We need a small air-driven gripper with two jaws for the pick-and-place modules that a rental firm hires out. Every job gets its own fingers, cut to the part, so one gripper needn't suit a range of part widths. The units come back knocked, oily and dusty, though never washed down. It should hold a 0.38 kg part level with the jaw tips with four times its weight in friction, taking a friction coefficient of 0.1 and 6 bar. From the gripping position the tips must open by at least 10 mm in total, in 0.1 s. Fingers may reach 20 mm past the tips, and there the grip centre should stay within 0.1 mm. It must survive 8 bar and a 150 N knock that pushes one jaw tip outward, and run 10 million cycles between overhauls. The working end suffers first, so their workshop wants to swap it in ten minutes with hex keys, without opening the air side.

Keep it within 130 mm long with sensor plugs, 60 mm wide with the jaws open and 30 mm thick, and under 400 g. The carrier takes two M5 screws 30 mm apart and two 4 mm dowels 18 mm apart on the same line. Some carriers are tapped M4 instead and need screws through the gripper. Either wide face may be the mounting face. Finger roots are 10 mm wide with one M4 screw. Air fittings are M5, and sensor cables are 24 V with three-pole M5 sockets. The controller must tell "open", "holding a part" and "closed on nothing" apart.

We'll build 1,000 a year and want to make them for €180 each, sensors included. We have the usual machine builder's shop with sheet metal, welding, printing, turning, grinding and milling, plus outside moulders, foundries, extruders, hardeners and platers.

The designer's answer:

## What the grip has to deliver

Two finger faces share the weight, so each needs 4 × 0.38 × 9.81 / (2 × 0.1) = 75 N. With the jaw tips 17 mm ahead of their pivots, that is 1.27 N m a jaw.

I start from a 20 mm bore, an 8 mm rod and a 6 mm stroke. The area is 264 mm². With a tenth lost in the seals, the piston gives 143 N at 6 bar and 190 N at 8 bar.

## Slideway, lever or toggle

| Option, 20 mm bore and 6 mm stroke | Grip at each tip | Verdict |
|---|---|---|
| Sliding jaws on wedges, 5 mm each | 71.5 × 6/5, less 30% friction = 60 N | Too weak. An 8 mm stroke would do, but two ground slideways cost more and take in dust |
| Swinging jaws, constant lever | 143 × 6 / 2 / 0.30 rad, less 25% = 1.07 N m, or 63 N | Needs over 7 mm of stroke |
| Swinging jaws, toggle links | 94 N with parallel jaws | Chosen |

Fingers are cut for each part, so the jaws need to be parallel only where they grip. That lets the cost aim choose pivots over slideways.

The links push the jaw tails apart as the rod draws back. Shutting on the forward stroke would need 6 mm of free travel behind the crosshead, and so a longer head.

## Links that stop short of straight

The links measure 7 mm between centres. The jaws are parallel 1.2 mm before the shut stop, where the links lean 11.9°. Pin friction of 0.1 adds 2.9°, so each pair carries 71.5 / sin 14.8° = 280 N. After friction at the pivot this leaves 1.6 N m, or 94 N at the tip. Wide open it is about 34 N, enough to move the fingers.

With no part, the crosshead lands on the spigot with the links still leaning 2.3°. If a hard part is gripped there and friction then rises from 0.1 to 0.2, opening takes sin 3.5° / sin 5.1° = 0.7 of the shutting force, so the jaws come free.

The worst load is a hard part at this stop, at 8 bar with fresh grease (friction about 0.035). Each link pair then carries 95 / sin 3.27° = 1,670 N and each tip 560 N. Link pins shear at 835 / 9.6 = 87 MPa and bend at 835 × 1.3 / 4.2 = 260 MPa. Each pivot bush takes (1,670 + 560) / 2 = 1,115 N, about 56 MPa on its bore, and each link eye 835 / (3.5 × 1.8) = 133 MPa. Ten million cycles therefore call for hardened pins in hardened bushes. Bought needle rollers serve as pins and save grinding our own.

## Keeping the grip centred

Both link pairs hang on one crosshead. Any sideways shift of it grows six times at a finger 37 mm from the pivot. The rod's bush has 0.04 mm of play, or 0.02 mm each way, which would already give 0.12 mm. So the crosshead has two wings in guideways in the head, with 0.02 mm of play: 0.01 × 6 = 0.06 mm.

The wings also take the knock. 150 N on one tip becomes 450 N on the crosshead, about 33 MPa on the guideway. With the jaws wide open it also pulls the rod forward with 426 × sin 43° = 290 N. With 190 N of air, the rear stop then takes 480 N, which is 42 MPa in the rod's 3.8 mm neck. Stainless 303 yields at about 190 MPa, so tightening the stud may add 1.6 kN at most, and less once its twist is counted; its torque is still to be set.

## A working end that comes off

The head slides on a 14 mm spigot and is clamped by one M4 screw. A second M4 screw, reached between the jaws, ties the crosshead to the rod. A 3 mm key through the rear cap holds the rod meanwhile. The air is shut off first, and the hand vent on the check valve in the hose lets out what is trapped in the cylinder. No seal is disturbed, and the stroke and switch settings stay as they were.

A slit into the bore lets the clamp close. Two more slits part its lugs from the fork's cheeks, which would otherwise be drawn in on a jaw with only 0.1 mm of side play. At 3 N m the screw pulls about 3,750 N. With friction of 0.1 on both sides of the spigot that holds about 750 N, against the 190 N that can push the head off.

## The cylinder in a 24 mm slab

M4 screws must be able to pass right through the gripper, so the mounting holes lie beside the bore, with 2.5 mm of wall between. The body is about 26 cm³: 70 g in aluminium, 200 g in steel, which would break the 400 g limit.

Each port feeds the bore through a 1 mm drilling. Choked exhaust air then holds the piston's steady speed to about 0.8 × 0.785 × 199 / 264 = 0.47 m/s.

## Telling a part from no part

A tail rod carries a stop nut behind the cylinder. Its steel rim trips two inductive switches. "Shut" is on for the first 0.5 mm of stroke, and parallel jaws stand at 1.2 mm, so neither signal after shutting means a part. A magnet in the piston would keep its switch on over too much travel for that. The switches lie on either side of the nut. One behind the other, they would add some 24 mm and pass 130 mm.

## Pieces and processes

| Piece | Material | Process at 1,000 a year |
|---|---|---|
| Body | aluminium 6061-T6 | milled, honed after drilling, anodised |
| Front flange | aluminium 7075-T6 | round faces turned in one chucking, plate milled, anodised |
| Rear cover | aluminium 6061-T6 | the same |
| Piston | aluminium 6061-T6 | turned |
| Piston rod, tail rod | stainless 303 | turned from bright bar, sealing length ground |
| Stop nut | steel 11SMnPb30 | turned, cross-tapped, zinc plated |
| Switch holder | aluminium 6061-T6 | milled, both switch seats in one set-up, anodised |
| Rear cap | ABS | injection moulded, with 0.6° draft |
| Head | 42CrMo4 | milled, bush seats reamed before the fork is cut, blackened |
| Pivot bush (4) | 100Cr6 | turned, hardened, ground |
| Jaw (2), crosshead | 16MnCr5 | milled, case-hardened, ground |
| Link (4) | tool steel O1 | laser-cut, drilled, hardened, ground |

Bought: needle rollers, dowels, spring pin, screws, O-rings, bronze guide bush, PTFE guide ring and switches. The cables plug straight into the switches, so there is no wire inside. Control valve and speed throttles belong to the machine. A bought piloted check valve with a hand vent, and a tee for its pilot line, go out loose with each gripper; neither is in the parts list yet.

## Assembly

1. Screw the flange with its bush and seals into the body.
2. Bond the piston on its rod, add the tail rod, and push them in from the rear. Fit the cover.
3. Press pins into crosshead and jaws, slip the links on, and slide this toggle into the bushed head. Press the pivot pins through.
4. Clamp the head on and screw the crosshead to the rod.
5. Set and lock the stop nut. Fit holder, switches, cap and dowels.

## Check against the brief

| Target | Verdict |
|---|---|
| 0.38 kg with factor 4 | Met with parallel jaws: 94 N against 75 N, factor 5 |
| 10 mm opening | Met: 12.6 mm |
| 0.1 s | Not shown: 4.8 mm at 60 mm/s take 0.08 s, without the valve's delay and the venting. To be timed, and the machine's throttles opened to suit |
| Centre within 0.1 mm | 0.06 mm from guide play; to be tested under load |
| 8 bar, 150 N knock | Met for a steady 150 N in the pins: 260 MPa from the grip at 8 bar and about 70 MPa from the knock, where hardened 100Cr6 yields above 1,500 MPa. The rod's neck awaits the stud's torque; sudden knocks to be tested |
| 10 million cycles | To be tested |
| Swap in ten minutes, air side closed | Two screws, no seal opened; time to be tested |
| 130 × 60 × 30 mm | Met: 118 × 51 × 27 mm, with plugs, open jaws and dowels |
| 400 g | Met: 320 g |
| Carrier, fingers, air, cables | Met: M5 at 30 mm and 4 mm dowels at 18 mm on both wide faces, 10 mm finger seats with M4, M5 ports, three-pole M5 plugs. M4 screws pass through the M5 threads; their heads make it 28 mm thick above the carrier |
| Three states | 0.7 mm of stroke parts "closed on nothing" from a held part; to be tested with the switches |
| €180 | Not costed, and the check valve adds to it, so all pieces need quotes before release; pivots, bought rollers and the moulded cap serve it |

Trade-offs, and what stays open:
- A part falls if the air is dumped, unless a piloted check valve shuts the air in. A hired-out gripper can't count on the machine for that, so each brings its own. It goes in the hose close to the front port, as on the port it would break the 60 mm width, and a tee in the hose to the rear port feeds its pilot. Its hand vent frees the jaws for a head swap. If the user leaves the valve out, the part still falls; whether it may go out loose is to be asked of the rental firm. Before release the valve must be costed and tested for how long it keeps a 0.38 kg part gripped.
- Fingers are parallel at one width only.
- The mechanism is greased but open to dust. The life test must run with dust and oil, and if the pins wear, the fork needs a cover.
- Only clamp friction keeps the head square to the body. It holds 750 N × 7 mm = 5.2 N m, against 1 N m from a 150 N knock at a jaw's edge.
- The clamp screw is reached from one wide face only, so a carrier on that face must leave it clear. Where it can't, the head must be clamped on turned by half a turn, which the round spigot allows and which brings the screw to the other face.
- The dowel holes leave 0.8 mm to the bore, and the clamp screw's counterbore leaves 0.35 mm to the slit.

design.py (build123d, millimetres) builds the pieces and their assembly, and ends with product, the parts list, where each made piece names the folder of its shop programs. Its other words: bodies: what moves as one, the first standing still; joins: how the copies of a body hold; joints: a tree, each at 0 in the pose drawn; flexible: thin and springy; stops: copies that meet at the end of a range; loops: pins that close a linkage; cables: drawn only; order: each copy with the way it comes from, and how far; show: about six seconds of the product at work; stands: false if it is held, hung or bolted down; mounted: what a wall, door or bench holds; part_of: the larger machine; yearly: how many are made in a year; spec: the ratings, loads, sizes and flows of such a product; drives: what moves each axis; tools: tool points with their payload.

FILE: design.py
"""Pneumatic toggle gripper: a 20 mm cylinder with a clamped-on head and two swinging base jaws.

X runs along the rod toward the jaws, Y through the thickness, Z across the wide face.
The rod draws back to shut the jaws; it is drawn shut, with the links just short of their dead centre.
"""
import math

from build123d import *


# Section and stroke
WIDTH, THICK = 40, 24
EDGE = 1  # chamfer of the long edges
AXIS_Z = WIDTH / 2
BORE = 20
STROKE = 6
BAR, BAR_MAX = 6, 8  # air pressure
PITCH = {3: 0.5, 4: 0.7, 5: 0.8, 6: 1.0}  # ISO metric coarse threads
MOUTH = 0.5  # a countersink is so much wider than its hole
LEAD = 0.3  # lead-in chamfers
SEAL_LEAD = 20  # angle of the lead-ins that a seal passes
PLAY, SLIP, RUN, CLOSE = 0.1, 0.04, 0.03, 0.02  # clearances, on the diameter or width
PIN_PRESS, BUSH_PRESS = 0.015, 0.03  # interference of graded rollers in ground bores, and of bushes in H7 seats
REAM_STOCK, REAM_ROOM = 0.2, 0.55  # a reamer's pilot hole is so much narrower and deeper
M3, M3_CLEAR, M3_SEAT = 3, 3.4, 5.8  # the small screws, their clearance hole and counterbore

# Body
BODY_L, BODY_BREAK = 45, 0.3
RECESS_W, FLANGE_T = 25.5, 5
MOUNT_X, MOUNT_PITCH = 25, 30  # mounting face: 2 x M5 and 2 x 4 H7 in one row
MOUNT_M, MOUNT_DEPTH = 5, 10  # tapped from both faces, clear for M4 right through
DOWEL_D, DOWEL_L, DOWEL_PITCH, DOWEL_IN = 4, 6, 18, 3.3
PORT_X = (10, 34)  # air ports in the lower face, opening and shutting
PORT_M, PORT_DEPTH = 5, 5  # M5 x 0.8 for push-in fittings
PORT_WAY = 1  # a fixed throttle, which keeps the piston under 0.5 m/s at its stops
BORE_MOUTH = 21  # wider than the fitted O-rings, which stand at 20.6
BODY_TAP = 7  # depth of the M3 threads in both ends
FLANGE_SCREWS = [(8.6, 9.3), (-8.6, -9.3)]  # y, z
COVER_SCREWS = [(6, 13.5), (6, -13.5)]  # y, z
HOLDER_SCREWS = [(-6.5, 14), (-6.5, -14)]  # y, z

# Seals: O-rings as bore and cord, their grooves as diameter and width
END_RING, END_GROOVE = (17, 1.5), (17.6, 2)
ROD_RING, ROD_GROOVE = (8, 1.5), (10.5, 2)
PISTON_RING, PISTON_GROOVE = (16, 2), (16.6, 2.7)

# Front flange and rear cover: each is screwed to the body and plugs the bore, and the air flows round its nose
ROD_D, ROD_CLEAR = 8, 8.2
NOSE_D = 16
PLUG_L, PLUG_GROOVE = 5.3, 2.2
FLANGE_X = BODY_L - FLANGE_T
FLANGE_W = RECESS_W - 2 * PLAY  # the plug centres the flange, and the recess only clocks it
FLANGE_NOSE, FLANGE_SEAL_X, FLANGE_SEAT = 7.5, 10, 3.2
SPIGOT_D, SPIGOT_L, SPIGOT_EDGE = 14, 9.5, 0.7  # the crosshead lands on its end
GUIDE_D, GUIDE_L = 10, 10  # bush of the rod
COVER_L, COVER_PLUG_L, COVER_GROOVE_X, COVER_SEAL_X = 11.5, 8.5, 5.4, 8
COVER_T, COVER_TONGUE = 2.5, 1  # its plate, and the tongue that locates the holder and that the stop nut lands on

# Piston and rods
PISTON_D, PISTON_L, PISTON_BORE = 19.8, 14, 6
PISTON_ROOM = 0.5  # the piston stops so far short of the cover
PAD_D, PAD = 11, 0.5  # the rods clamp these pads
PISTON_SEAL_X, BAND_X = 2.5, 7.4
BAND_D, BAND_W = 17, 4  # guide ring
PILOT_L, STUD_M, STUD_END = 13, 5, 20.5
ROD_M, ROD_TAP, ROD_EDGE = 4, 11, 0.9
CENTRE_D, CENTRE_DEPTH, CENTRE_MOUTH = 5.5, 2, 5.8  # H7 seat of the crosshead's pilot
TAIL_PLAIN, TAIL_L, TAIL_M, TAIL_TAP = 15, 28.5, 6, 8
RELIEF_W = 2  # behind the threads
TAIL_FLATS = 5  # for the screw that locks the stop nut at each half turn
HEX_FLATS, HEX_DEPTH, HEX_HOLE, HEX_HOLE_DEPTH = 3.05, 3, 3.05, 4  # a 3 mm key holds the rod from behind while the head is changed
NUT_D, NUT_T, NUT_RIM, NUT_HUB_D, LOCK_L = 14, 7, 2, 11, 3

# Head
HEAD_L, HEAD_PLATE, FORK_W = 24, 8, 13
HEAD_EDGE, HEAD_BREAK = 0.8, 0.4
PIVOT_X, PIVOT_Z = 18, 15
PIVOT_D, PIVOT_L = 4, 23.8  # needle rollers to DIN 5402
COLLAR_D, COLLAR_SEAT_D = 6.3, 6.6  # of the pivot bushes
BUSH_D, BUSH_L, COLLAR_L, BUSH_EDGE, BUSH_MOUTH = 5.5, 5.4, 1, 0.2, 5.8
WAY_W, WAY_Y = 3.5, 7.7  # the crosshead's guideway in the flute of each cheek
WAY_X, WAY_R = 11.7, 7  # it runs out on its cutter's radius
SLIT_W, SLIT_END = 1.5, 3
SAW_D, SAW_OFF = 25, 4  # the slit runs out on the saw's radius
CLAMP_M, CLAMP_X, CLAMP_Z = 4, 4, -15.7
CLAMP_SEAT_D, CLAMP_SEAT, CLAMP_CLEAR = 7.3, 4, 4.5
CLAMP_L, ROD_SCREW_L = 16, 20

# Jaws, from the pivot
JAW_W, JAW_H, JAW_TIP, JAW_BACK = FORK_W - PLAY, 10, 17, 7
JAW_BREAK, JAW_HEEL_R = 0.4, 1
SEAT_W, SEAT_DEPTH = 10, 1.5  # finger seats on both faces
SEAT_END, SEAT_R = 2, 3.2  # where the inner seat ends
FINGER_M, FINGER_X = 4, 12
NOTCH_W, NOTCH_X = 7.6, -5.7  # in the heel of the outer seat
NOTCH_Z, NOTCH_R = 1, 1.7
TAIL_PIN = (-5.5, -3)  # x, z
LUG_CORNER, LUG_R = (-8.9, -6.3), 3.1  # x, z of the tail's rounded corner
TONGUE_W = 7.6  # jaw tail and crosshead between the links
POCKET_R, POCKET_SWING = 3, 25  # room for the links

# Toggle
LINK_L, LINK_R, LINK_T = 7, 2.75, 2.5  # the links slip on their pins, and the cheeks keep them there
LINK_PIN_D, LINK_PIN_L = 3.5, 11.8  # needle rollers to DIN 5402
CROSS_L, CROSS_HOLE, CROSS_PILOT_L = 10.5, 4.1, 1.8
CROSS_PIN_X, CROSS_PIN_Z = 3.2, 5.15  # on its stop the links still lean 2.3 degrees, so the toggle cannot wedge
WING_X, WING_Y, WING_LEAD, WING_ROOT = 1.2, 7.55, 0.4, 0.5  # the crosshead's wings, which run in the guideways

# Switch holder
HOLDER_END, HOLDER_W, HOLDER_T, HOLDER_BREAK = 28.5, 36, 20, 0.4
HOLDER_SEAT = 4.5
WINDOW_W, WINDOW_END, WINDOW_R = 17, 17.5, 3.2
SWITCH_W, SWITCH_L, SWITCH_EYE, SWITCH_GAP = 6, 20, 3, 0.5  # square switches, which sense sideways so far behind their tip
OPEN_AT, SHUT_AT = 5.8, 0.5  # strokes at which the nut's rim trips them; each slides in its channel to set this
CONNECTOR_M, CONNECTOR_L = 5, 4  # each switch ends in an M5 plug to IEC 61076-2-105
COUPLING_D, COUPLING_DEPTH = 7.2, 3.5  # room for the coupling nut of the "open" switch's cable
EYE_ROOM_X, EYE_ROOM, EYE_ROOM_R = -20.5, 3, 2.7  # no metal lies before the "shut" switch's sensing face
SET_X, SET_L, SET_PAD = -23, 4, 0.5  # the screws that press the switches on their seats
KEY_WAY = 4.5  # for the key that holds the rod
KEY_X, KEY_D, KEY_L, KEY_IN = -19.5, 2, 6, 4.6  # stands in the cap's slot

# Rear cap
CAP_L, CAP_SEAM, CAP_R, CAP_END_R = 30.5, 0.2, 1.5, 1
CAP_WALL, CAP_INNER_R, CAP_FLOOR_R = 1.5, 0.9, 0.5
DRAFT = 0.6
CAP_SLOT, CAP_SLOT_Y = 2.4, 9  # along the far face; a key reaches the stop nut's lock screw through it
CAP_SCREWS = [(6.2, 4.1), (-6.2, -4.1)]  # y, z
CAP_PORT, CAP_PORT_R = 7.6, 1.6  # openings for the switches' plugs
CAP_TAP, CSK_D = 7, 6.72


def jaw_pin(toe):
    """The upper jaw's tail pin, from the rod's axis and the pivot's x, with the jaw turned inward by toe degrees."""
    pin = Vector(*TAIL_PIN).rotate(Axis.Z, -toe)
    return pin.X, PIVOT_Z + pin.Y


def toe_at(pin_x):
    """How far the jaws are turned inward when the crosshead's pins stand pin_x from the pivots."""
    reach, arm = Vector(pin_x, CROSS_PIN_Z - PIVOT_Z), Vector(*TAIL_PIN)
    corner = math.acos((arm.length**2 + reach.length**2 - LINK_L**2) / (2 * arm.length * reach.length))
    return math.degrees(math.atan2(arm.Y, arm.X) - math.atan2(reach.Y, reach.X) + corner)


def lean_at(pin_x):
    """How far the links lean forward from the dead centre there."""
    x, z = jaw_pin(toe_at(pin_x))
    return math.degrees(math.atan2(pin_x - x, z - CROSS_PIN_Z))


# Places that follow from the sizes
HINGE_X = BODY_L + PIVOT_X
CROSS_X = BODY_L + SPIGOT_L
SHUT_PIN_X = CROSS_X + CROSS_PIN_X - HINGE_X
TOE = toe_at(SHUT_PIN_X)
SWING = TOE - toe_at(SHUT_PIN_X + STROKE)
PISTON_X = COVER_L + PISTON_ROOM
ROD_X = PISTON_X + PISTON_L
ROD_L = CROSS_X - ROD_X
STOP_X = -COVER_T - COVER_TONGUE
NUT_X, LOCK_X = STOP_X - STROKE - NUT_T, (NUT_RIM + NUT_T) / 2
OPEN_X, SHUT_X = NUT_X + NUT_RIM + OPEN_AT, NUT_X + SHUT_AT
SEAT_Z, CONNECTOR_END = NUT_D / 2 + SWITCH_GAP, SWITCH_EYE - SWITCH_L - CONNECTOR_L
SWITCH_Z, CHANNEL_Z = SEAT_Z + SWITCH_W / 2, SEAT_Z + SWITCH_W + 2 * PLAY
SEAL_RISE = math.tan(math.radians(SEAL_LEAD))
PISTON_AREA = math.pi / 4 * (BORE**2 - ROD_D**2)

BELOW = (Align.CENTER, Align.CENTER, Align.MAX)
ABOVE = (Align.CENTER, Align.CENTER, Align.MIN)


def facing(way, points):
    """Places on a face that looks along way."""
    return [Plane(origin=p, z_dir=way) for p in points]


def drilled(d, depth, mouth=0):
    """A hole down from each current place, countersunk to mouth."""
    Cylinder(d / 2, depth, align=BELOW, mode=Mode.SUBTRACT)
    if mouth:
        Cone(d / 2, mouth / 2, (mouth - d) / 2, align=BELOW, mode=Mode.SUBTRACT)


def reamed(d, depth, mouth=None):
    """A blind H7 hole with its pilot hole."""
    drilled(d, depth, mouth or d + MOUTH)
    drilled(d - REAM_STOCK, depth + REAM_ROOM)


def core_depth(depth, pitch):
    return depth + 2.5 * pitch


def tapped(d, depth, pitch=None):
    """A blind thread with its core hole."""
    pitch = pitch or PITCH[d]
    drilled(d, depth, d + MOUTH)
    drilled(d - pitch, core_depth(depth, pitch))


def outline(corners, plane=Plane.XY):
    """A face from its corners (u, v), or (u, v, radius) where they are rounded."""
    with BuildSketch(plane) as sketch:
        Polygon(*[c[:2] for c in corners], align=None)
        for u, v, radius in (c for c in corners if len(c) == 3):
            fillet(sketch.vertices().sort_by_distance((u, v, 0))[0], radius)
    return sketch.sketch


def chamfered(w, h, edge):
    """The corners of a centred rectangle with chamfers."""
    u, v = w / 2, h / 2
    return [(u, edge - v), (u, v - edge), (u - edge, v), (edge - u, v), (-u, v - edge), (-u, edge - v), (edge - u, -v), (u - edge, -v)]


def box(u0, v0, u1, v1, radius=0):
    """The corners of a rectangle, rounded by radius."""
    return [(u, v, radius) if radius else (u, v) for u, v in ((u0, v0), (u1, v0), (u1, v1), (u0, v1))]


def turned(profile, mode=Mode.ADD):
    """A solid of revolution about X from its outline (x, diameter)."""
    ends = [(profile[-1][0], 0), (profile[0][0], 0)]
    revolve(outline([(x, d / 2) for x, d in profile] + ends), Axis.X, mode=mode)


def groove(x, size, to):
    """A ring groove about X that starts at x; size is its diameter and width, and it is open toward the diameter to."""
    d, w = size
    revolve(outline([(x, d / 2), (x + w, d / 2), (x + w, to / 2), (x, to / 2)]), Axis.X, mode=Mode.SUBTRACT)


def mirrored(half):
    """A whole outline from the corners above its axis."""
    return half + [(u, -v, *radius) for u, v, *radius in reversed(half)]


def relief_d(m):
    return round(m - 1.5 * PITCH[m], 1)


# Outlines (x, diameter) of the round pieces
BORE_LEAD = (BORE_MOUTH - BORE) / 2 / SEAL_RISE
BODY_BORE = [(0, BORE_MOUTH), (BORE_LEAD, BORE), (FLANGE_X - BORE_LEAD, BORE), (FLANGE_X, BORE_MOUTH)]
PLUG_D, ROD_FIT, SPIGOT_FIT = BORE - SLIP, ROD_D - SLIP, SPIGOT_D - CLOSE
FLANGE_PLUG = [
    (-FLANGE_NOSE, NOSE_D - 2 * LEAD), (LEAD - FLANGE_NOSE, NOSE_D), (-PLUG_L, NOSE_D),
    (-PLUG_L, PLUG_D - 2 * LEAD), (LEAD - PLUG_L, PLUG_D), (0, PLUG_D)]
SPIGOT_END = FLANGE_T + SPIGOT_L
SPIGOT = [(FLANGE_T, SPIGOT_FIT), (SPIGOT_END - SPIGOT_EDGE, SPIGOT_FIT), (SPIGOT_END, SPIGOT_FIT - 2 * SPIGOT_EDGE)]
FLANGE_BORE = [
    (-FLANGE_NOSE, GUIDE_D + 2 * LEAD), (LEAD - FLANGE_NOSE, GUIDE_D), (GUIDE_L - FLANGE_NOSE, GUIDE_D),
    (GUIDE_L - FLANGE_NOSE, ROD_CLEAR), (SPIGOT_END, ROD_CLEAR)]
FLANGE_GROOVE_X = -PLUG_GROOVE - END_GROOVE[1]
COVER_PLUG = [
    (0, PLUG_D), (COVER_PLUG_L - LEAD, PLUG_D), (COVER_PLUG_L, PLUG_D - 2 * LEAD),
    (COVER_PLUG_L, NOSE_D), (COVER_L - LEAD, NOSE_D), (COVER_L, NOSE_D - 2 * LEAD)]
COVER_BORE = [(STOP_X, ROD_CLEAR), (COVER_L - LEAD, ROD_CLEAR), (COVER_L, ROD_CLEAR + 2 * LEAD)]
PISTON_HALF = [(0, PAD_D), (PAD, PAD_D), (PAD, PISTON_D - 2 * LEAD), (PAD + LEAD, PISTON_D)]
BAND_GROOVE = (BAND_D, BAND_W + PLAY)
PILOT_D, ROD_END_D = PISTON_BORE - RUN, ROD_FIT - 2 * ROD_EDGE * SEAL_RISE
ROD_STUD = [
    (-STUD_END, relief_d(STUD_M)), ((STUD_M - relief_d(STUD_M)) / 2 - STUD_END, STUD_M), (-PILOT_L, STUD_M),
    ((PILOT_D - STUD_M) / 2 - PILOT_L, PILOT_D), (0, PILOT_D)]
TAIL_THREAD = [(-TAIL_L, relief_d(TAIL_M)), ((TAIL_M - relief_d(TAIL_M)) / 2 - TAIL_L, TAIL_M), (-TAIL_PLAIN, TAIL_M)]
FLAT_L = TAIL_L - TAIL_PLAIN - RELIEF_W / 2
TAIL_SHOULDER = [(-TAIL_PLAIN, ROD_END_D), (ROD_EDGE - TAIL_PLAIN, ROD_FIT)]
NUT_OUTLINE = [
    (0, NUT_D - 2 * LEAD), (LEAD, NUT_D), (NUT_RIM, NUT_D),
    (NUT_RIM, NUT_HUB_D), (NUT_T - LEAD, NUT_HUB_D), (NUT_T, NUT_HUB_D - 2 * LEAD)]
CROSS_PILOT_D = CENTRE_D - CLOSE
CROSS_PILOT = [(-CROSS_PILOT_L, CROSS_PILOT_D - LEAD), (LEAD / 2 - CROSS_PILOT_L, CROSS_PILOT_D), (0, CROSS_PILOT_D)]
BUSH_FIT = BUSH_D + BUSH_PRESS
BUSH_OUTLINE = [(-BUSH_L, BUSH_FIT - 2 * BUSH_EDGE), (BUSH_EDGE - BUSH_L, BUSH_FIT), (-COLLAR_L, BUSH_FIT), (-COLLAR_L, COLLAR_D), (0, COLLAR_D)]

# Outlines (x, z) of the holder's cuts, which run out into the air
WINDOW = box(-WINDOW_END, -WINDOW_W / 2, 2 * WINDOW_R, WINDOW_W / 2, WINDOW_R)
CHANNELS = [box(-HOLDER_END - SWITCH_W, k * SEAT_Z, SWITCH_W, k * CHANNEL_Z) for k in (1, -1)]
EYE_RELIEF = box(EYE_ROOM_X, -CHANNEL_Z + SWITCH_GAP, -WINDOW_END + 2 * EYE_ROOM_R, EYE_ROOM - SEAT_Z, EYE_ROOM_R)

# Outlines (x, z) of the toggle's pieces
JAW_OUTLINE = [
    (JAW_TIP, -JAW_H / 2, JAW_BREAK), (JAW_TIP, JAW_H / 2, JAW_BREAK), (-JAW_BACK, JAW_H / 2, JAW_HEEL_R),
    (*LUG_CORNER, LUG_R), (SEAT_END / 2, -JAW_H / 2)]
POCKET_TOP = TAIL_PIN[1] + POCKET_R
POCKET_X = TAIL_PIN[0] + POCKET_R * math.tan(math.radians(45 - POCKET_SWING / 2))
JAW_POCKET = [
    (POCKET_X + JAW_H * math.tan(math.radians(POCKET_SWING)), POCKET_TOP - JAW_H), (POCKET_X, POCKET_TOP, POCKET_R),
    (-2 * JAW_BACK, POCKET_TOP), (-2 * JAW_BACK, POCKET_TOP - JAW_H)]
JAW_NOTCH = box(-2 * JAW_BACK, -NOTCH_W / 2, NOTCH_X, NOTCH_W / 2, NOTCH_R)  # in x and y
CROSS_H, CROSS_SHOULDER = CROSS_PIN_Z + LUG_R, CROSS_PIN_X + LUG_R / 2
CROSS_CORNER = CROSS_PIN_X - LUG_R * math.tan(math.radians(22.5))  # a chamfer clears the jaw's tail
CROSS_HALF = [(0, CROSS_H - CROSS_CORNER), (CROSS_CORNER, CROSS_H, LUG_R / 2), (CROSS_SHOULDER, CROSS_H, LUG_R), (CROSS_L, TONGUE_W / 2)]
WING_H = (WAY_W - CLOSE) / 2
WING_HALF = [(WING_X, WING_H - WING_LEAD), (WING_X + WING_LEAD, WING_H), (CROSS_L, WING_H)]
SAW_Y = -THICK / 2 - SAW_OFF
SAW_Z = SLIT_END - math.sqrt((SAW_D / 2) ** 2 - SAW_OFF**2)


def make_body():
    """The cylinder. Origin: the middle of the rear face."""
    with BuildPart() as body:
        extrude(outline(chamfered(THICK, WIDTH, EDGE), Plane.YZ), BODY_L, dir=(1, 0, 0))
        chamfer(body.faces().filter_by(Axis.X).edges(), BODY_BREAK)
        with Locations((BODY_L, 0, 0)):
            Box(2 * FLANGE_T, THICK, RECESS_W, mode=Mode.SUBTRACT)
        turned(BODY_BORE, Mode.SUBTRACT)
        for side in (-1, 1):
            with Locations(*facing((0, side, 0), [(MOUNT_X, side * THICK / 2, k * MOUNT_PITCH / 2) for k in (-1, 1)])):
                drilled(MOUNT_M, MOUNT_DEPTH, MOUNT_M + MOUTH)
                drilled(MOUNT_M - PITCH[MOUNT_M], THICK)
            with Locations(*facing((0, side, 0), [(MOUNT_X, side * THICK / 2, k * DOWEL_PITCH / 2) for k in (-1, 1)])):
                reamed(DOWEL_D, DOWEL_IN)
        with Locations(*facing((0, 0, -1), [(x, 0, -WIDTH / 2) for x in PORT_X])):
            tapped(PORT_M, PORT_DEPTH)
            drilled(PORT_WAY, WIDTH / 2)
        with Locations(*facing((1, 0, 0), [(FLANGE_X, y, z) for y, z in FLANGE_SCREWS])):
            tapped(M3, BODY_TAP)
        with Locations(*facing((-1, 0, 0), [(0, y, z) for y, z in COVER_SCREWS + HOLDER_SCREWS])):
            tapped(M3, BODY_TAP)
    return body.part


def make_front_flange():
    """Origin: the middle of the face that lies in the body's recess."""
    with BuildPart() as flange:
        with BuildSketch(Plane.YZ):
            Rectangle(THICK, FLANGE_W)
        extrude(amount=FLANGE_T)
        turned(FLANGE_PLUG)
        turned(SPIGOT)
        turned(FLANGE_BORE, Mode.SUBTRACT)
        groove(FLANGE_GROOVE_X, END_GROOVE, BORE)
        groove(FLANGE_SEAL_X, ROD_GROOVE, ROD_D)
        with Locations(*facing((1, 0, 0), [(FLANGE_T, y, z) for y, z in FLANGE_SCREWS])):
            drilled(M3_SEAT, FLANGE_SEAT)
            drilled(M3_CLEAR, FLANGE_T)
    return flange.part


def make_rear_cover():
    """Origin: in the plane of the body's rear face."""
    with BuildPart() as cover:
        extrude(outline(chamfered(HOLDER_T, HOLDER_W, EDGE), Plane.YZ), COVER_T, dir=(-1, 0, 0))
        with BuildSketch(Plane.YZ.offset(-COVER_T)):
            Rectangle(HOLDER_T, WINDOW_W - SLIP)
        extrude(amount=-COVER_TONGUE)
        chamfer(cover.faces().sort_by(Axis.X)[0].edges().filter_by(Axis.Y), LEAD)
        turned(COVER_PLUG)
        turned(COVER_BORE, Mode.SUBTRACT)
        groove(COVER_GROOVE_X, END_GROOVE, BORE)
        groove(COVER_SEAL_X, ROD_GROOVE, ROD_D)
        with Locations(*facing((-1, 0, 0), [(-COVER_T, y, z) for y, z in COVER_SCREWS])):
            drilled(M3_CLEAR, COVER_T, CSK_D)
        with Locations(*facing((-1, 0, 0), [(-COVER_T, y, z) for y, z in HOLDER_SCREWS])):
            drilled(M3_CLEAR, COVER_T)
    return cover.part


def make_piston():
    """Origin: the rear pad."""
    with BuildPart() as piston:
        turned(PISTON_HALF + [(PISTON_L - x, d) for x, d in reversed(PISTON_HALF)])
        groove(PISTON_SEAL_X, PISTON_GROOVE, BORE)
        groove(BAND_X, BAND_GROOVE, BORE)
        with Locations(*facing((1, 0, 0), [(PISTON_L, 0, 0)])):
            drilled(PISTON_BORE, PISTON_L, PISTON_BORE + 2 * LEAD)
    return piston.part


def make_piston_rod():
    """Origin: the shoulder that bears on the piston."""
    with BuildPart() as rod:
        turned(ROD_STUD + [(0, ROD_FIT), (ROD_L - ROD_EDGE, ROD_FIT), (ROD_L, ROD_END_D)])
        groove(-PILOT_L - RELIEF_W, (relief_d(STUD_M), RELIEF_W), ROD_D)
        with Locations(*facing((1, 0, 0), [(ROD_L, 0, 0)])):
            reamed(CENTRE_D, CENTRE_DEPTH, CENTRE_MOUTH)
            tapped(ROD_M, ROD_TAP)
    return rod.part


def make_tail_rod():
    """Origin: the face that bears on the piston."""
    with BuildPart() as rod:
        turned(TAIL_THREAD + TAIL_SHOULDER + [(0, ROD_FIT)])
        groove(-TAIL_PLAIN - RELIEF_W, (relief_d(TAIL_M), RELIEF_W), ROD_D)
        with Locations(*facing((1, 0, 0), [(0, 0, 0)])):
            tapped(STUD_M, TAIL_TAP)
        with Locations(*[(-TAIL_L, side * (TAIL_FLATS + TAIL_M) / 2, 0) for side in (-1, 1)]):
            Box(2 * FLAT_L, TAIL_M, TAIL_M, mode=Mode.SUBTRACT)
        with Locations(*facing((-1, 0, 0), [(-TAIL_L, 0, 0)])):
            drilled(HEX_HOLE, HEX_HOLE_DEPTH, HEX_HOLE + MOUTH)
        with BuildSketch(Plane.YZ.offset(-TAIL_L)):
            RegularPolygon(HEX_FLATS / 2, 6, major_radius=False)
        extrude(amount=HEX_DEPTH, mode=Mode.SUBTRACT)
    return rod.part


def make_stop_nut():
    """A round nut that sets the opening; its rim is the switches' target. Origin: the rear face."""
    with BuildPart() as nut:
        turned(NUT_OUTLINE)
        with Locations(*facing((-1, 0, 0), [(0, 0, 0)]), *facing((1, 0, 0), [(NUT_T, 0, 0)])):
            drilled(TAIL_M, NUT_T, TAIL_M + MOUTH)
        with Locations(*facing((0, 1, 0), [(LOCK_X, NUT_HUB_D / 2, 0)])):
            drilled(M3, NUT_HUB_D / 2)
    return nut.part


def make_switch_holder():
    """A bridge over the stop nut, with a channel for each switch. Origin: in the plane of the body's rear face."""
    with BuildPart() as holder:
        extrude(outline(chamfered(HOLDER_T, HOLDER_W, EDGE), Plane.YZ.offset(-COVER_T)), HOLDER_END - COVER_T, dir=(-1, 0, 0))
        chamfer(holder.faces().sort_by(Axis.X)[0].edges(), HOLDER_BREAK)
        extrude(outline(WINDOW, Plane.XZ), HOLDER_T, both=True, mode=Mode.SUBTRACT)
        for cut in (*CHANNELS, EYE_RELIEF):
            extrude(outline(cut, Plane.XZ.offset(SWITCH_W / 2)), HOLDER_T, dir=(0, 1, 0), mode=Mode.SUBTRACT)
        for side in (-1, 1):
            with Locations(*facing((0, 0, side), [(SET_X, 0, side * HOLDER_W / 2)])):
                drilled(M3, HOLDER_W / 2 - CHANNEL_Z, M3 + MOUTH)
        with Locations(*facing((0, 1, 0), [(KEY_X, HOLDER_T / 2, 0)])):
            drilled(KEY_D, KEY_IN, KEY_D + MOUTH)
        with Locations(*facing((-1, 0, 0), [(-HOLDER_END, y, z) for y, z in HOLDER_SCREWS])):
            drilled(M3_SEAT, HOLDER_SEAT)
            drilled(M3_CLEAR, HOLDER_END)
        with Locations(*facing((-1, 0, 0), [(-HOLDER_END, y, z) for y, z in CAP_SCREWS])):
            tapped(M3, CAP_TAP)
        with Locations(*facing((-1, 0, 0), [(-HOLDER_END, 0, SWITCH_Z)])):
            drilled(COUPLING_D, COUPLING_DEPTH)
        with Locations(*facing((-1, 0, 0), [(-HOLDER_END, 0, 0)])):
            drilled(KEY_WAY, HOLDER_END, KEY_WAY + MOUTH)
    return holder.part


def cap_block(inset, corner, length, end):
    """The cap's outside, or the room in it: a drafted block with rounded edges."""
    with BuildPart() as block:
        with BuildSketch(Plane.YZ.offset(-CAP_SEAM)):
            RectangleRounded(THICK - 2 * inset, WIDTH - 2 * inset, corner)
        extrude(amount=length - CAP_SEAM, dir=(-1, 0, 0), taper=DRAFT)
        fillet(block.faces().sort_by(Axis.X)[0].edges(), end)
    return block.part


def cap_skin():
    return cap_block(0, CAP_R, CAP_L, CAP_END_R)


def cap_room():
    return cap_block(CAP_WALL, CAP_INNER_R, HOLDER_END, CAP_FLOOR_R)


def cap_slot():
    rear, mouth = CAP_SLOT / 2, CAP_SLOT / 2 + (CAP_L + 1) * math.tan(math.radians(DRAFT))
    with BuildPart() as slot:
        side = outline([(-CAP_L - 1, -rear), (0, -mouth), (0, mouth), (-CAP_L - 1, rear)], Plane.XZ.offset(-CAP_SLOT_Y))
        extrude(side, THICK / 2, dir=(0, 1, 0))
        fillet(slot.faces().sort_by(Axis.Y)[0].edges().sort_by(SortBy.LENGTH)[-2:], CAP_FLOOR_R)
    return slot.part


def make_rear_cap():
    """Origin: in the plane of the body's rear face."""
    with BuildPart() as cap:
        add(cap_skin())
        add([cap_room(), cap_slot()], mode=Mode.SUBTRACT)
        with Locations(*facing((-1, 0, 0), [(-CAP_L, y, z) for y, z in CAP_SCREWS])):
            drilled(M3_CLEAR, CAP_L, CSK_D)
        with BuildSketch(Plane.YZ.offset(-CAP_L)):
            Circle(KEY_WAY / 2)
            with Locations((0, SWITCH_Z), (0, -SWITCH_Z)):
                RectangleRounded(CAP_PORT, CAP_PORT, CAP_PORT_R)
        extrude(amount=CAP_L, mode=Mode.SUBTRACT)
    return cap.part


def make_head():
    """A fork with a split clamp and the crosshead's guideways. Origin: the middle of the rear face."""
    with BuildPart() as head:
        extrude(outline(chamfered(THICK, WIDTH, HEAD_EDGE), Plane.YZ), HEAD_L, dir=(1, 0, 0))
        with Locations((HEAD_L, 0, 0)):
            Box(2 * (HEAD_L - HEAD_PLATE), FORK_W, WIDTH, mode=Mode.SUBTRACT)
        chamfer(head.edges().group_by(Axis.X)[-1], HEAD_BREAK)
        with Locations(*facing((-1, 0, 0), [(0, 0, 0)])):
            drilled(SPIGOT_D, HEAD_L, SPIGOT_D + 2 * MOUTH)
        for side in (-1, 1):
            with Locations(*facing((0, side, 0), [(PIVOT_X, side * THICK / 2, k * PIVOT_Z) for k in (-1, 1)])):
                drilled(COLLAR_SEAT_D, COLLAR_L)
            with Locations(*facing((0, side, 0), [(PIVOT_X, side * (THICK / 2 - COLLAR_L), k * PIVOT_Z) for k in (-1, 1)])):
                drilled(BUSH_D, THICK / 2, BUSH_MOUTH)
        with BuildSketch(), Locations((HEAD_L + WAY_X - WAY_R, 0)):
            RectangleRounded(2 * HEAD_L, 2 * WAY_Y, WAY_R)
        extrude(amount=WAY_W / 2, both=True, mode=Mode.SUBTRACT)
        # A slit across each cheek and the slit into the bore free the clamp's two lugs, which close without drawing the fork in
        with BuildSketch(Plane.YZ.offset(HEAD_PLATE)):
            for y in (SAW_Y, -SAW_Y):
                SlotArc(Edge.make_line((y, -WIDTH), (y, SAW_Z)), SAW_D)
        extrude(amount=SLIT_W, mode=Mode.SUBTRACT)
        with Locations((HEAD_PLATE / 2, 0, 0)):
            Box(HEAD_PLATE, SLIT_W, WIDTH / 2, align=BELOW, mode=Mode.SUBTRACT)
        with Locations(*facing((0, -1, 0), [(CLAMP_X, -THICK / 2, CLAMP_Z)])):
            drilled(CLAMP_SEAT_D, CLAMP_SEAT)
            drilled(CLAMP_CLEAR, THICK / 2)
            drilled(CLAMP_M, THICK)
    return head.part


def make_pivot_bush():
    """Its bore closes by half of its play when it is pressed in, up to its collar. Origin: the outer face."""
    hole = PIVOT_D + SLIP
    with BuildPart() as bush:
        turned(BUSH_OUTLINE)
        with Locations(*facing((1, 0, 0), [(0, 0, 0)])):
            drilled(hole, BUSH_L, hole + 2 * BUSH_EDGE)
    return bush.part


def make_jaw():
    """Origin: the middle of the pivot; +Z is the outer side."""
    with BuildPart() as jaw:
        extrude(outline(JAW_OUTLINE, Plane.XZ), JAW_W / 2, both=True)
        tip_edge = [(JAW_TIP - JAW_BREAK, JAW_W / 2), (JAW_TIP, JAW_W / 2 - JAW_BREAK), (JAW_TIP, JAW_W / 2)]
        for side in (-1, 1):
            extrude(outline([(x, side * y) for x, y in tip_edge]), JAW_H, both=True, mode=Mode.SUBTRACT)
            extrude(outline(JAW_POCKET, Plane.XZ.offset(-side * TONGUE_W / 2)), JAW_W, dir=(0, side, 0), mode=Mode.SUBTRACT)
        floor = JAW_H / 2 - SEAT_DEPTH
        with Locations((0, 0, floor)):
            Box(2 * JAW_TIP, SEAT_W, JAW_H, align=ABOVE, mode=Mode.SUBTRACT)
        extrude(outline(JAW_NOTCH, Plane.XY.offset(NOTCH_Z)), JAW_H, dir=(0, 0, 1), mode=Mode.SUBTRACT)
        with BuildSketch(Plane.XY.offset(-floor)), Locations((JAW_TIP + SEAT_END, 0)):
            RectangleRounded(2 * JAW_TIP, SEAT_W, SEAT_R)
        extrude(amount=-JAW_H, mode=Mode.SUBTRACT)
        for side in (-1, 1):
            with Locations(*facing((0, 0, side), [(FINGER_X, 0, side * floor)])):
                drilled(FINGER_M, floor, FINGER_M + MOUTH)
            with Locations(*facing((0, side, 0), [(0, side * JAW_W / 2, 0)])):
                drilled(PIVOT_D - PIN_PRESS, JAW_W / 2, PIVOT_D + MOUTH)
            with Locations(*facing((0, side, 0), [(TAIL_PIN[0], side * TONGUE_W / 2, TAIL_PIN[1])])):
                drilled(LINK_PIN_D - PIN_PRESS, TONGUE_W / 2, LINK_PIN_D + MOUTH)
    return jaw.part


def make_crosshead():
    """Its pilot centres it on the rod, and its wings take side loads into the head. Origin: the face that bears on the rod."""
    with BuildPart() as crosshead:
        extrude(outline(mirrored(CROSS_HALF), Plane.XZ), TONGUE_W / 2, both=True)
        extrude(outline(mirrored(WING_HALF), Plane.XZ), WING_Y, both=True)
        fillet([e for e in crosshead.edges(Select.NEW) if e.center().X < CROSS_L - LEAD], WING_ROOT)
        turned(CROSS_PILOT)
        for side in (-1, 1):
            with Locations(*facing((0, side, 0), [(CROSS_PIN_X, side * TONGUE_W / 2, k * CROSS_PIN_Z) for k in (-1, 1)])):
                drilled(LINK_PIN_D - PIN_PRESS, TONGUE_W / 2, LINK_PIN_D + MOUTH)
        with Locations(*facing((1, 0, 0), [(CROSS_L, 0, 0)])):
            drilled(CROSS_HOLE, CROSS_L + CROSS_PILOT_L, CROSS_HOLE + MOUTH)
    return crosshead.part


def make_link():
    """Origin: the underside of the first eye."""
    with BuildPart() as link:
        with BuildSketch(), Locations((LINK_L / 2, 0)):
            SlotCenterToCenter(LINK_L, 2 * LINK_R)
        extrude(amount=LINK_T)
        with Locations((0, 0, LINK_T), (LINK_L, 0, LINK_T)):
            drilled(LINK_PIN_D + CLOSE, LINK_T, LINK_PIN_D + LEAD)
    return link.part


# Bought parts
def socket(flats, top, depth):
    with BuildSketch(Plane.XY.offset(top)) as hexagon:
        RegularPolygon(flats / 2, 6, major_radius=False)
    extrude(hexagon.sketch, -depth, mode=Mode.SUBTRACT)


def make_cap_screw(d, length):
    """ISO 4762."""
    head_d, flats = {3: (5.5, 2.5), 4: (7, 3)}[d]
    with BuildPart() as screw:
        Cylinder(head_d / 2, d, align=ABOVE)
        Cylinder(d / 2, length, align=BELOW)
        rims = screw.edges().filter_by(GeomType.CIRCLE).sort_by(Axis.Z)
        chamfer([rims[0], rims[-1]], 0.1 * d)
        socket(flats, d, 0.55 * d)
    return screw.part


def make_countersunk_screw(length):
    """ISO 10642 M3."""
    with BuildPart() as screw:
        Cylinder(1.5, length, align=BELOW)
        chamfer(screw.edges().sort_by(Axis.Z)[0], LEAD)
        Cone(1.5, CSK_D / 2, CSK_D / 2 - 1.5, align=BELOW)
        socket(2, 0, 1.3)
    return screw.part


def make_set_screw(length, pad=0):
    """ISO 4026 M3, or the same with a plastic pad on its tip."""
    with BuildPart() as screw:
        Cylinder(1.5, length, align=BELOW)
        chamfer(screw.edges().sort_by(Axis.Z)[0], 0.36)
        socket(1.5, 0, min(0.4 * length, 2.3))
        if pad:
            with Locations((0, 0, -length)):
                Cylinder(1, pad, align=BELOW)
    return screw.part


def make_pin(d, length, edge=None):
    with BuildPart() as pin:
        Cylinder(d / 2, length, align=ABOVE)
        chamfer(pin.edges().filter_by(GeomType.CIRCLE), edge or 0.1 * d)
    return pin.part


def make_spring_pin(d, length):
    """ISO 8752, as it sits in its hole."""
    with BuildPart() as pin:
        add(make_pin(d, length))
        Cylinder(0.3 * d, length, align=ABOVE, mode=Mode.SUBTRACT)
        Box(d, 0.1 * d, length, align=(Align.MIN, Align.CENTER, Align.MIN), mode=Mode.SUBTRACT)
    return pin.part


def make_o_ring(bore, cord):
    with BuildPart() as ring:
        Torus((bore + cord) / 2, cord / 2)
    return ring.part


def make_guide_bush():
    with BuildPart() as bush:
        Cylinder((GUIDE_D + BUSH_PRESS) / 2, GUIDE_L, align=ABOVE)
        Cylinder(ROD_D / 2, GUIDE_L, align=ABOVE, mode=Mode.SUBTRACT)
        chamfer(bush.edges().filter_by(GeomType.CIRCLE), 0.2)
    return bush.part


def make_guide_ring():
    """A split PTFE band."""
    with BuildPart() as ring:
        with BuildSketch():
            Circle(PLUG_D / 2)
            Circle(BAND_D / 2, mode=Mode.SUBTRACT)
            Rectangle(BORE, 1, align=(Align.MIN, Align.CENTER), mode=Mode.SUBTRACT)
        extrude(amount=BAND_W)
    return ring.part


def make_switch():
    """A solid square case that ends in a keyed M5 plug with three pins. Origin: the middle of the sensing face, which looks along -Z."""
    well_d, well_depth = 3.8, 3.5
    with BuildPart() as switch:
        with Locations((SWITCH_EYE, 0, 0)):
            Box(SWITCH_L, SWITCH_W, SWITCH_W, align=(Align.MAX, Align.CENTER, Align.MIN))
        chamfer(switch.edges(), LEAD)
        with Locations(*facing((-1, 0, 0), [(CONNECTOR_END, 0, SWITCH_W / 2)])):
            Cylinder(CONNECTOR_M / 2, CONNECTOR_L, align=BELOW)
            drilled(well_d, well_depth)
        with Locations(*facing((-1, 0, 0), [(CONNECTOR_END + well_depth, 0, SWITCH_W / 2)])):
            with PolarLocations(1, 3, 90, 270):
                Cylinder(0.25, well_depth - 0.5, align=ABOVE)
            with Locations((well_d / 2, 0, 0)):
                Box(0.8, 0.6, well_depth, align=ABOVE)
    return switch.part


def at(x, y=0, z=0):
    """A place, measured from the middle of the body's rear face."""
    return Pos(x, y, AXIS_Z + z)


def spot(x, y=0, z=0):
    return [x, y, AXIS_Z + z]

# Turns that lay a bought part's +Z that way
FORWARD, BACKWARD, NEAR, FAR = Rot(0, 90, 0), Rot(0, -90, 0), Rot(90, 0, 0), Rot(-90, 0, 0)
SIDES = (Rot(0, 0, 0), Rot(180, 0, 0))  # jaw A and the "open" switch above, jaw B and the "shut" switch below
CROSS_PIN = (HINGE_X + SHUT_PIN_X, CROSS_PIN_Z)
JAW_PIN = (HINGE_X + jaw_pin(TOE)[0], jaw_pin(TOE)[1])
LINK_Y = (TONGUE_W + PLAY) / 2
LINK_PLACE = Pos(CROSS_PIN[0], 0, CROSS_PIN[1]) * Rot(0, -90 - lean_at(SHUT_PIN_X), 0)

if __name__ == "__main__":
    jaw, link, bush, switch = make_jaw(), make_link(), make_pivot_bush(), make_switch()
    pivot_pin, link_pin, dowel = make_pin(PIVOT_D, PIVOT_L, LEAD), make_pin(LINK_PIN_D, LINK_PIN_L, 0.15), make_pin(DOWEL_D, DOWEL_L)
    end_seal, rod_seal = make_o_ring(*END_RING), make_o_ring(*ROD_RING)
    flange_screw, holder_screw = make_cap_screw(3, 8), make_cap_screw(3, 30)
    sunk_screw, set_screw = make_countersunk_screw(8), make_set_screw(SET_L, SET_PAD)
    assembly = Compound(children=[
        at(0) * make_body(),  # Body-1
        at(FLANGE_X) * make_front_flange(),  # Front flange-1
        at(FLANGE_X - FLANGE_NOSE) * FORWARD * make_guide_bush(),  # Guide bush-1
        at(FLANGE_X + FLANGE_GROOVE_X + END_GROOVE[1] / 2) * FORWARD * end_seal,  # End seal-1
        at(FLANGE_X + FLANGE_SEAL_X + ROD_GROOVE[1] / 2) * FORWARD * rod_seal,  # Rod seal-1
        *[at(BODY_L - FLANGE_SEAT, y, z) * FORWARD * flange_screw for y, z in FLANGE_SCREWS],  # Flange screw
        at(0) * make_rear_cover(),  # Rear cover-1
        at(COVER_GROOVE_X + END_GROOVE[1] / 2) * FORWARD * end_seal,  # End seal-2
        at(COVER_SEAL_X + ROD_GROOVE[1] / 2) * FORWARD * rod_seal,  # Rod seal-2
        *[at(-COVER_T, y, z) * BACKWARD * sunk_screw for y, z in COVER_SCREWS],  # Cover screw
        at(PISTON_X) * make_piston(),  # Piston-1
        at(PISTON_X + PISTON_SEAL_X + PISTON_GROOVE[1] / 2) * FORWARD * make_o_ring(*PISTON_RING),  # Piston seal-1
        at(PISTON_X + BAND_X + PLAY / 2) * FORWARD * make_guide_ring(),  # Guide ring-1
        at(ROD_X) * make_piston_rod(),  # Piston rod-1
        at(PISTON_X) * make_tail_rod(),  # Tail rod-1
        at(NUT_X) * make_stop_nut(),  # Stop nut-1
        at(NUT_X + LOCK_X, TAIL_FLATS / 2 + LOCK_L) * FAR * make_set_screw(LOCK_L),  # Lock screw-1
        at(0) * make_switch_holder(),  # Switch holder-1
        *[at(HOLDER_SEAT - HOLDER_END, y, z) * BACKWARD * holder_screw for y, z in HOLDER_SCREWS],  # Holder screw
        *[at(x) * side * Pos(0, 0, SEAT_Z) * switch for x, side in zip((OPEN_X, SHUT_X), SIDES)],  # Switch
        *[at(SET_X) * side * Pos(0, 0, SEAT_Z + SWITCH_W + SET_PAD + SET_L) * set_screw for side in SIDES],  # Set screw
        at(KEY_X, HOLDER_T / 2 - KEY_IN) * FAR * make_spring_pin(KEY_D, KEY_L),  # Key pin-1
        at(0) * make_rear_cap(),  # Rear cap-1
        *[at(-CAP_L, y, z) * BACKWARD * sunk_screw for y, z in CAP_SCREWS],  # Cap screw
        *[at(MOUNT_X, DOWEL_IN - THICK / 2, k * DOWEL_PITCH / 2) * NEAR * dowel for k in (1, -1)],  # Dowel
        at(BODY_L) * make_head(),  # Head-1
        at(BODY_L + CLAMP_X, CLAMP_SEAT - THICK / 2, CLAMP_Z) * NEAR * make_cap_screw(CLAMP_M, CLAMP_L),  # Clamp screw-1
        *[at(HINGE_X, s * THICK / 2, k * PIVOT_Z) * Rot(0, 0, s * 90) * bush for s in (-1, 1) for k in (1, -1)],  # Pivot bush
        *[at(HINGE_X) * side * Pos(0, 0, PIVOT_Z) * Rot(0, TOE, 0) * jaw for side in SIDES],  # Jaw
        *[at(HINGE_X, PIVOT_L / 2, k * PIVOT_Z) * NEAR * pivot_pin for k in (1, -1)],  # Pivot pin
        at(CROSS_X) * make_crosshead(),  # Crosshead-1
        at(CROSS_X + CROSS_L) * FORWARD * make_cap_screw(ROD_M, ROD_SCREW_L),  # Rod screw-1
        *[at(0) * side * LINK_PLACE * way * Pos(0, 0, -LINK_Y - LINK_T) * link for side in SIDES for way in (NEAR, FAR)],  # Link
        *[at(x, LINK_PIN_L / 2, k * z) * NEAR * link_pin for k in (1, -1) for x, z in (CROSS_PIN, JAW_PIN)],  # Link pin
    ])

# With a friction of 0.1 in the pins, at 6 bar, each jaw's tip grips with 34 N wide open, 94 N when parallel and 250 N on the stop.
# A part is held by the air. Only on the last 0.1 of the stroke, with fingers that are sprung on the part, does the toggle stay shut without it.
# Opening from the stop takes at most 0.4 of the force that shut it with a breakaway friction of 0.15, and 0.7 with one of 0.2.
EFFICIENCY = 0.9  # the seals take the rest
FORCE, PEAK_FORCE = (round(EFFICIENCY * bar * PISTON_AREA / 10) for bar in (BAR, BAR_MAX))
PEAK_GRIP = 560  # N on each jaw's tip, on a hard part at the stop, at 8 bar and with freshly greased pins
LEAST_MOMENT = 500  # N mm on each jaw, anywhere in its swing
FROM_FRONT, FROM_REAR, FROM_NEAR, FROM_FAR, FROM_ABOVE, FROM_BELOW = [1, 0, 0], [-1, 0, 0], [0, -1, 0], [0, 1, 0], [0, 0, 1], [0, 0, -1]
JAW_RANGE = [0, round(SWING + 0.1, 1)]
LINK_RANGE = [0, math.ceil(lean_at(SHUT_PIN_X + STROKE) - lean_at(SHUT_PIN_X))]


def put(copies, way=None, travel=20):
    return {"put": copies, "from": way, "travel": travel} if way else {"put": copies}


product = {
    "name": "Pneumatic toggle gripper, 20 mm bore",
    "yearly": 1000,
    "pieces": {
        "Body": {"folder": "body", "material": "aluminium 6061-T6", "finish": "#a3172b anodised aluminium"},
        "Front flange": {"folder": "front_flange", "material": "aluminium 7075-T6", "finish": "#232426 anodised aluminium"},
        "Rear cover": {"folder": "rear_cover", "material": "aluminium 6061-T6", "finish": "#232426 anodised aluminium"},
        "Piston": {"folder": "piston", "material": "aluminium 6061-T6", "finish": "aluminium"},
        "Piston rod": {"folder": "piston_rod", "material": "stainless steel 303", "finish": "stainless steel",
                       "threads": [{"male": True, "d": STUD_M, "pitch": PITCH[STUD_M], "from": [-PILOT_L - RELIEF_W, 0, 0], "to": [-STUD_END, 0, 0]}]},
        "Tail rod": {"folder": "tail_rod", "material": "stainless steel 303", "finish": "stainless steel",
                     "threads": [{"male": False, "d": STUD_M, "pitch": PITCH[STUD_M], "from": [0, 0, 0], "to": [-TAIL_TAP, 0, 0]},
                                 {"male": True, "d": TAIL_M, "pitch": PITCH[TAIL_M], "from": [-TAIL_PLAIN - RELIEF_W, 0, 0], "to": [-TAIL_L, 0, 0]}]},
        "Stop nut": {"folder": "stop_nut", "material": "free-cutting steel 11SMnPb30", "finish": "zinc steel",
                     "threads": [{"male": False, "d": TAIL_M, "pitch": PITCH[TAIL_M], "from": [0, 0, 0], "to": [NUT_T, 0, 0]}]},
        "Switch holder": {"folder": "switch_holder", "material": "aluminium 6061-T6", "finish": "#a3172b anodised aluminium"},
        "Rear cap": {"folder": "rear_cap", "material": "ABS", "finish": "#1f2230 plastic"},
        "Head": {"folder": "head", "material": "alloy steel 42CrMo4", "finish": "blackened steel"},
        "Pivot bush": {"folder": "pivot_bush", "material": "bearing steel 100Cr6", "finish": "blackened steel"},
        "Jaw": {"folder": "jaw", "material": "case-hardening steel 16MnCr5", "finish": "blackened steel"},
        "Crosshead": {"folder": "crosshead", "material": "case-hardening steel 16MnCr5", "finish": "blackened steel"},
        "Link": {"folder": "link", "material": "tool steel O1", "finish": "blackened steel"},
        "Pivot pin": {"bought": "hardened needle roller DIN 5402 4x23.8", "material": "bearing steel 100Cr6", "finish": "steel"},
        "Link pin": {"bought": "hardened needle roller DIN 5402 3.5x11.8", "material": "bearing steel 100Cr6", "finish": "steel"},
        "Dowel": {"bought": "ISO2338 4x6"},
        "Key pin": {"bought": "slotted spring pin ISO 8752 2x6", "material": "stainless spring steel 301", "finish": "stainless steel"},
        "Clamp screw": {"bought": "ISO4762 M4x16", "finish": "zinc steel"},
        "Rod screw": {"bought": "ISO4762 M4x20", "finish": "zinc steel"},
        "Flange screw": {"bought": "ISO4762 M3x8"},
        "Cover screw": {"bought": "ISO10642 M3x8"},
        "Holder screw": {"bought": "ISO4762 M3x30"},
        "Cap screw": {"bought": "ISO10642 M3x8"},
        "Set screw": {"bought": "socket set screw M3x4 with a plastic pad", "material": "bolt steel 23MnB4", "finish": "blackened steel",
                      "threads": [{"male": True, "d": M3, "pitch": PITCH[M3], "from": [0, 0, 0], "to": [0, 0, -SET_L]}]},
        "Lock screw": {"bought": "ISO4026 M3x3"},
        "End seal": {"bought": "ORING 17x1.5", "material": "rubber NBR"},
        "Rod seal": {"bought": "ORING 8x1.5", "material": "rubber NBR"},
        "Piston seal": {"bought": "ORING 16x2", "material": "rubber NBR"},
        "Guide bush": {"bought": "plain bush ISO 4379 8x10x10", "material": "phosphor bronze", "finish": "bronze"},
        "Guide ring": {"bought": "split piston guide ring 20x17x4", "material": "PTFE", "finish": "brown plastic", "flexible": True},
        "Switch": {"bought": "inductive proximity switch 6 x 6 x 24 mm with built-in 3-pole M5 plug, range 1 mm, 24 V 100 mA PNP, short-circuit proof", "finish": "nickel", "grams": 3},
    },
    "bodies": {
        "frame": ["Body-1"],
        "piston": ["Piston-1", "Piston seal-1", "Guide ring-1", "Piston rod-1", "Tail rod-1", "Stop nut-1", "Lock screw-1",
                   "Crosshead-1", "Rod screw-1", "Link pin-1", "Link pin-3"],
        "links A": ["Link-1", "Link-2"],
        "links B": ["Link-3", "Link-4"],
        "jaw A": ["Jaw-1", "Pivot pin-1", "Link pin-2"],
        "jaw B": ["Jaw-2", "Pivot pin-2", "Link pin-4"],
    },
    # High-strength anaerobic adhesive seals the piston on its rod and locks the stud. The cap's screws and the switches' set screws
    # have a nylon patch, and all other screws take medium thread locker, neither of which is listed
    "joins": [
        ["Guide bush-1", "Front flange-1", "press"],
        ["Piston-1", "Piston rod-1", "glue"],
        ["Head-1", "Front flange-1", "clamp"],
        ["Key pin-1", "Switch holder-1", "press"],
        *[[f"Dowel-{k}", "Body-1", "press"] for k in (1, 2)],  # m6 in H7, a push fit that lets them change faces
        *[[f"Pivot bush-{k}", "Head-1", "press"] for k in (1, 2, 3, 4)],
        *[[f"Pivot pin-{k}", f"Jaw-{k}", "press"] for k in (1, 2)],
        *[[f"Link pin-{k}", host, "press"] for k, host in enumerate(("Crosshead-1", "Jaw-1", "Crosshead-1", "Jaw-2"), 1)],
    ],
    "joints": [
        {"name": "stroke", "type": "slide", "on": "frame", "moves": "piston", "at": spot(ROD_X), "axis": [1, 0, 0], "range": [0, STROKE]},
        {"name": "jaw A", "type": "hinge", "on": "frame", "moves": "jaw A", "at": spot(HINGE_X, 0, PIVOT_Z), "axis": [0, -1, 0], "range": JAW_RANGE},
        {"name": "jaw B", "type": "hinge", "on": "frame", "moves": "jaw B", "at": spot(HINGE_X, 0, -PIVOT_Z), "axis": [0, 1, 0], "range": JAW_RANGE},
        {"name": "toggle A", "type": "hinge", "on": "piston", "moves": "links A", "at": spot(CROSS_PIN[0], 0, CROSS_PIN[1]), "axis": [0, -1, 0], "range": LINK_RANGE},
        {"name": "toggle B", "type": "hinge", "on": "piston", "moves": "links B", "at": spot(CROSS_PIN[0], 0, -CROSS_PIN[1]), "axis": [0, 1, 0], "range": LINK_RANGE},
    ],
    "loops": [
        {"between": ["links A", "jaw A"], "at": spot(JAW_PIN[0], 0, JAW_PIN[1]), "axis": [0, 1, 0]},
        {"between": ["links B", "jaw B"], "at": spot(JAW_PIN[0], 0, -JAW_PIN[1]), "axis": [0, 1, 0]},
    ],
    "stops": [
        {"joint": "stroke", "at": 0, "between": ["Crosshead-1", "Front flange-1"]},
        {"joint": "stroke", "at": STROKE, "between": ["Stop nut-1", "Rear cover-1"]},  # the nut can be set for 4.5 to 6 in half turns; it is fixed here
    ],
    "drives": [{"joint": "stroke", "by": ["Body-1", "Piston-1"], "rated": FORCE, "peak": PEAK_FORCE, "speed": 60}],  # as set by the machine's throttles
    # The part is held between the user's two fingers; its weight is put on one jaw's tip
    "tools": [{"on": "Jaw-1", "at": spot(HINGE_X + JAW_TIP, 0, PIVOT_Z - JAW_H / 2), "payload_kg": 0.38}],
    # Air: 6 bar (8 at most) from the machine's bistable 5/2 valve; the rear port opens, the front port shuts. The cylinder is double-acting
    # and has no spring: where a part must not fall at a stop that dumps the air, the machine has a piloted check valve in the shutting line.
    # 24 V, 0.1 A for each switch from a fused sensor output of the machine's controller, whose two cables plug straight into the switches:
    # pin 1 plus, pin 3 minus, pin 4 the output to an input of the controller. There is no wire inside the gripper.
    # "Open" is on for the last 0.2 of the stroke and "shut" for the first 0.5; neither, after shutting, means a part between parallel jaws.
    "cables": [],
    "order": [
        put(["Body-1"]),
        {"group": "flange", "steps": [put(["Front flange-1"]), put(["Rod seal-1"], FROM_FRONT), put(["Guide bush-1"], FROM_REAR), put(["End seal-1"], FROM_REAR)]},
        put(["@flange"], FROM_FRONT),
        put(["Flange screw-1", "Flange screw-2"], FROM_FRONT),
        {"group": "piston", "steps": [
            put(["Piston-1"]), put(["Piston seal-1"], FROM_REAR), put(["Guide ring-1"], FROM_FRONT),
            put(["Piston rod-1"], FROM_FRONT, 30), put(["Tail rod-1"], FROM_REAR)]},
        put(["@piston"], FROM_REAR, 60),
        {"group": "cover", "steps": [put(["Rear cover-1"]), put(["Rod seal-2"], FROM_FRONT), put(["End seal-2"], FROM_FRONT)]},
        put(["@cover"], FROM_REAR, 35),
        put(["Cover screw-1", "Cover screw-2"], FROM_REAR),
        # Each link pin is pressed into its own piece, until it meets an anvil 2.1 below; the links only slip on
        {"group": "crosshead", "steps": [put(["Crosshead-1"]), put(["Link pin-1", "Link pin-3"], FROM_NEAR)]},
        {"group": "jaw A", "steps": [put(["Jaw-1"]), put(["Link pin-2"], FROM_NEAR)]},
        {"group": "jaw B", "steps": [put(["Jaw-2"]), put(["Link pin-4"], FROM_NEAR)]},
        {"group": "toggle", "steps": [
            put(["@crosshead"]), put(["Link-1", "Link-4"], FROM_FAR), put(["@jaw A"], FROM_NEAR), put(["@jaw B"], FROM_NEAR), put(["Link-2", "Link-3"], FROM_NEAR)]},
        {"group": "head", "steps": [
            put(["Head-1"]), put(["Pivot bush-1", "Pivot bush-2"], FROM_NEAR), put(["Pivot bush-3", "Pivot bush-4"], FROM_FAR),
            put(["@toggle"], FROM_FRONT), put(["Pivot pin-1", "Pivot pin-2"], FROM_NEAR, 30)]},  # the pins stop on an anvil at the far cheek
        put(["@head"], FROM_FRONT),
        put(["Clamp screw-1"], FROM_NEAR, 25),
        put(["Rod screw-1"], FROM_FRONT, 35),  # a key in the tail rod holds its flats toward the wide faces
        put(["Stop nut-1"], FROM_REAR),
        put(["Lock screw-1"], FROM_FAR),
        {"group": "holder", "steps": [put(["Switch holder-1"]), put(["Key pin-1"], FROM_FAR)]},
        put(["@holder"], FROM_REAR, 25),
        put(["Holder screw-1", "Holder screw-2"], FROM_REAR, 40),
        put(["Switch-1", "Switch-2"], FROM_FAR),
        put(["Set screw-1"], FROM_ABOVE),
        put(["Set screw-2"], FROM_BELOW),
        put(["Rear cap-1"], FROM_REAR, 40),
        put(["Cap screw-1", "Cap screw-2"], FROM_REAR),
        put(["Dowel-1", "Dowel-2"], FROM_NEAR),
    ],
    "show": [
        {"move": {"stroke": STROKE}, "seconds": 1.2},
        {"move": {"stroke": 0}, "seconds": 1.2},
        {"move": {"stroke": STROKE}, "seconds": 0.7},
        {"move": {"stroke": 1.2}, "seconds": 0.7},
        {"move": {"stroke": STROKE}, "seconds": 0.7},
        {"move": {"stroke": 0}, "seconds": 1.5},
    ],
    "stands": False,
    "mounted": ["Body-1"],
    "part_of": "pick-and-place machine",
    "spec": {
        "size": [HINGE_X + JAW_TIP - SHUT_X - CONNECTOR_END, None, WIDTH],
        "grams": 320,
        "volts": 24,  # for the switches only
        "mates": [["Body-1", "M5"], ["Jaw-1", "M4"], ["Jaw-2", "M4"]],
        "work": [{"drive": "stroke", "by": "fluid", "out": "jaw A", "travel": 20, "newtons": LEAST_MOMENT, "rated": FORCE}],
        "loads": [
            {"in": "Body-1", "bar": BAR_MAX},
            *[{"on": f"Jaw-{n}", "newtons": PEAK_GRIP, "way": [0, 0, k], "at": spot(HINGE_X + JAW_TIP - 1, 0, k * (PIVOT_Z - JAW_H / 2 + 1))} for n, k in ((1, 1), (2, -1))],
        ],
        "flows": [
            {"of": "air", "bar": BAR, "in": spot(x, 0, 1 - WIDTH / 2), "out": spot(x, 0, (BORE + NOSE_D) / 4), "bore": PORT_WAY} for x in PORT_X
        ],
    },
}
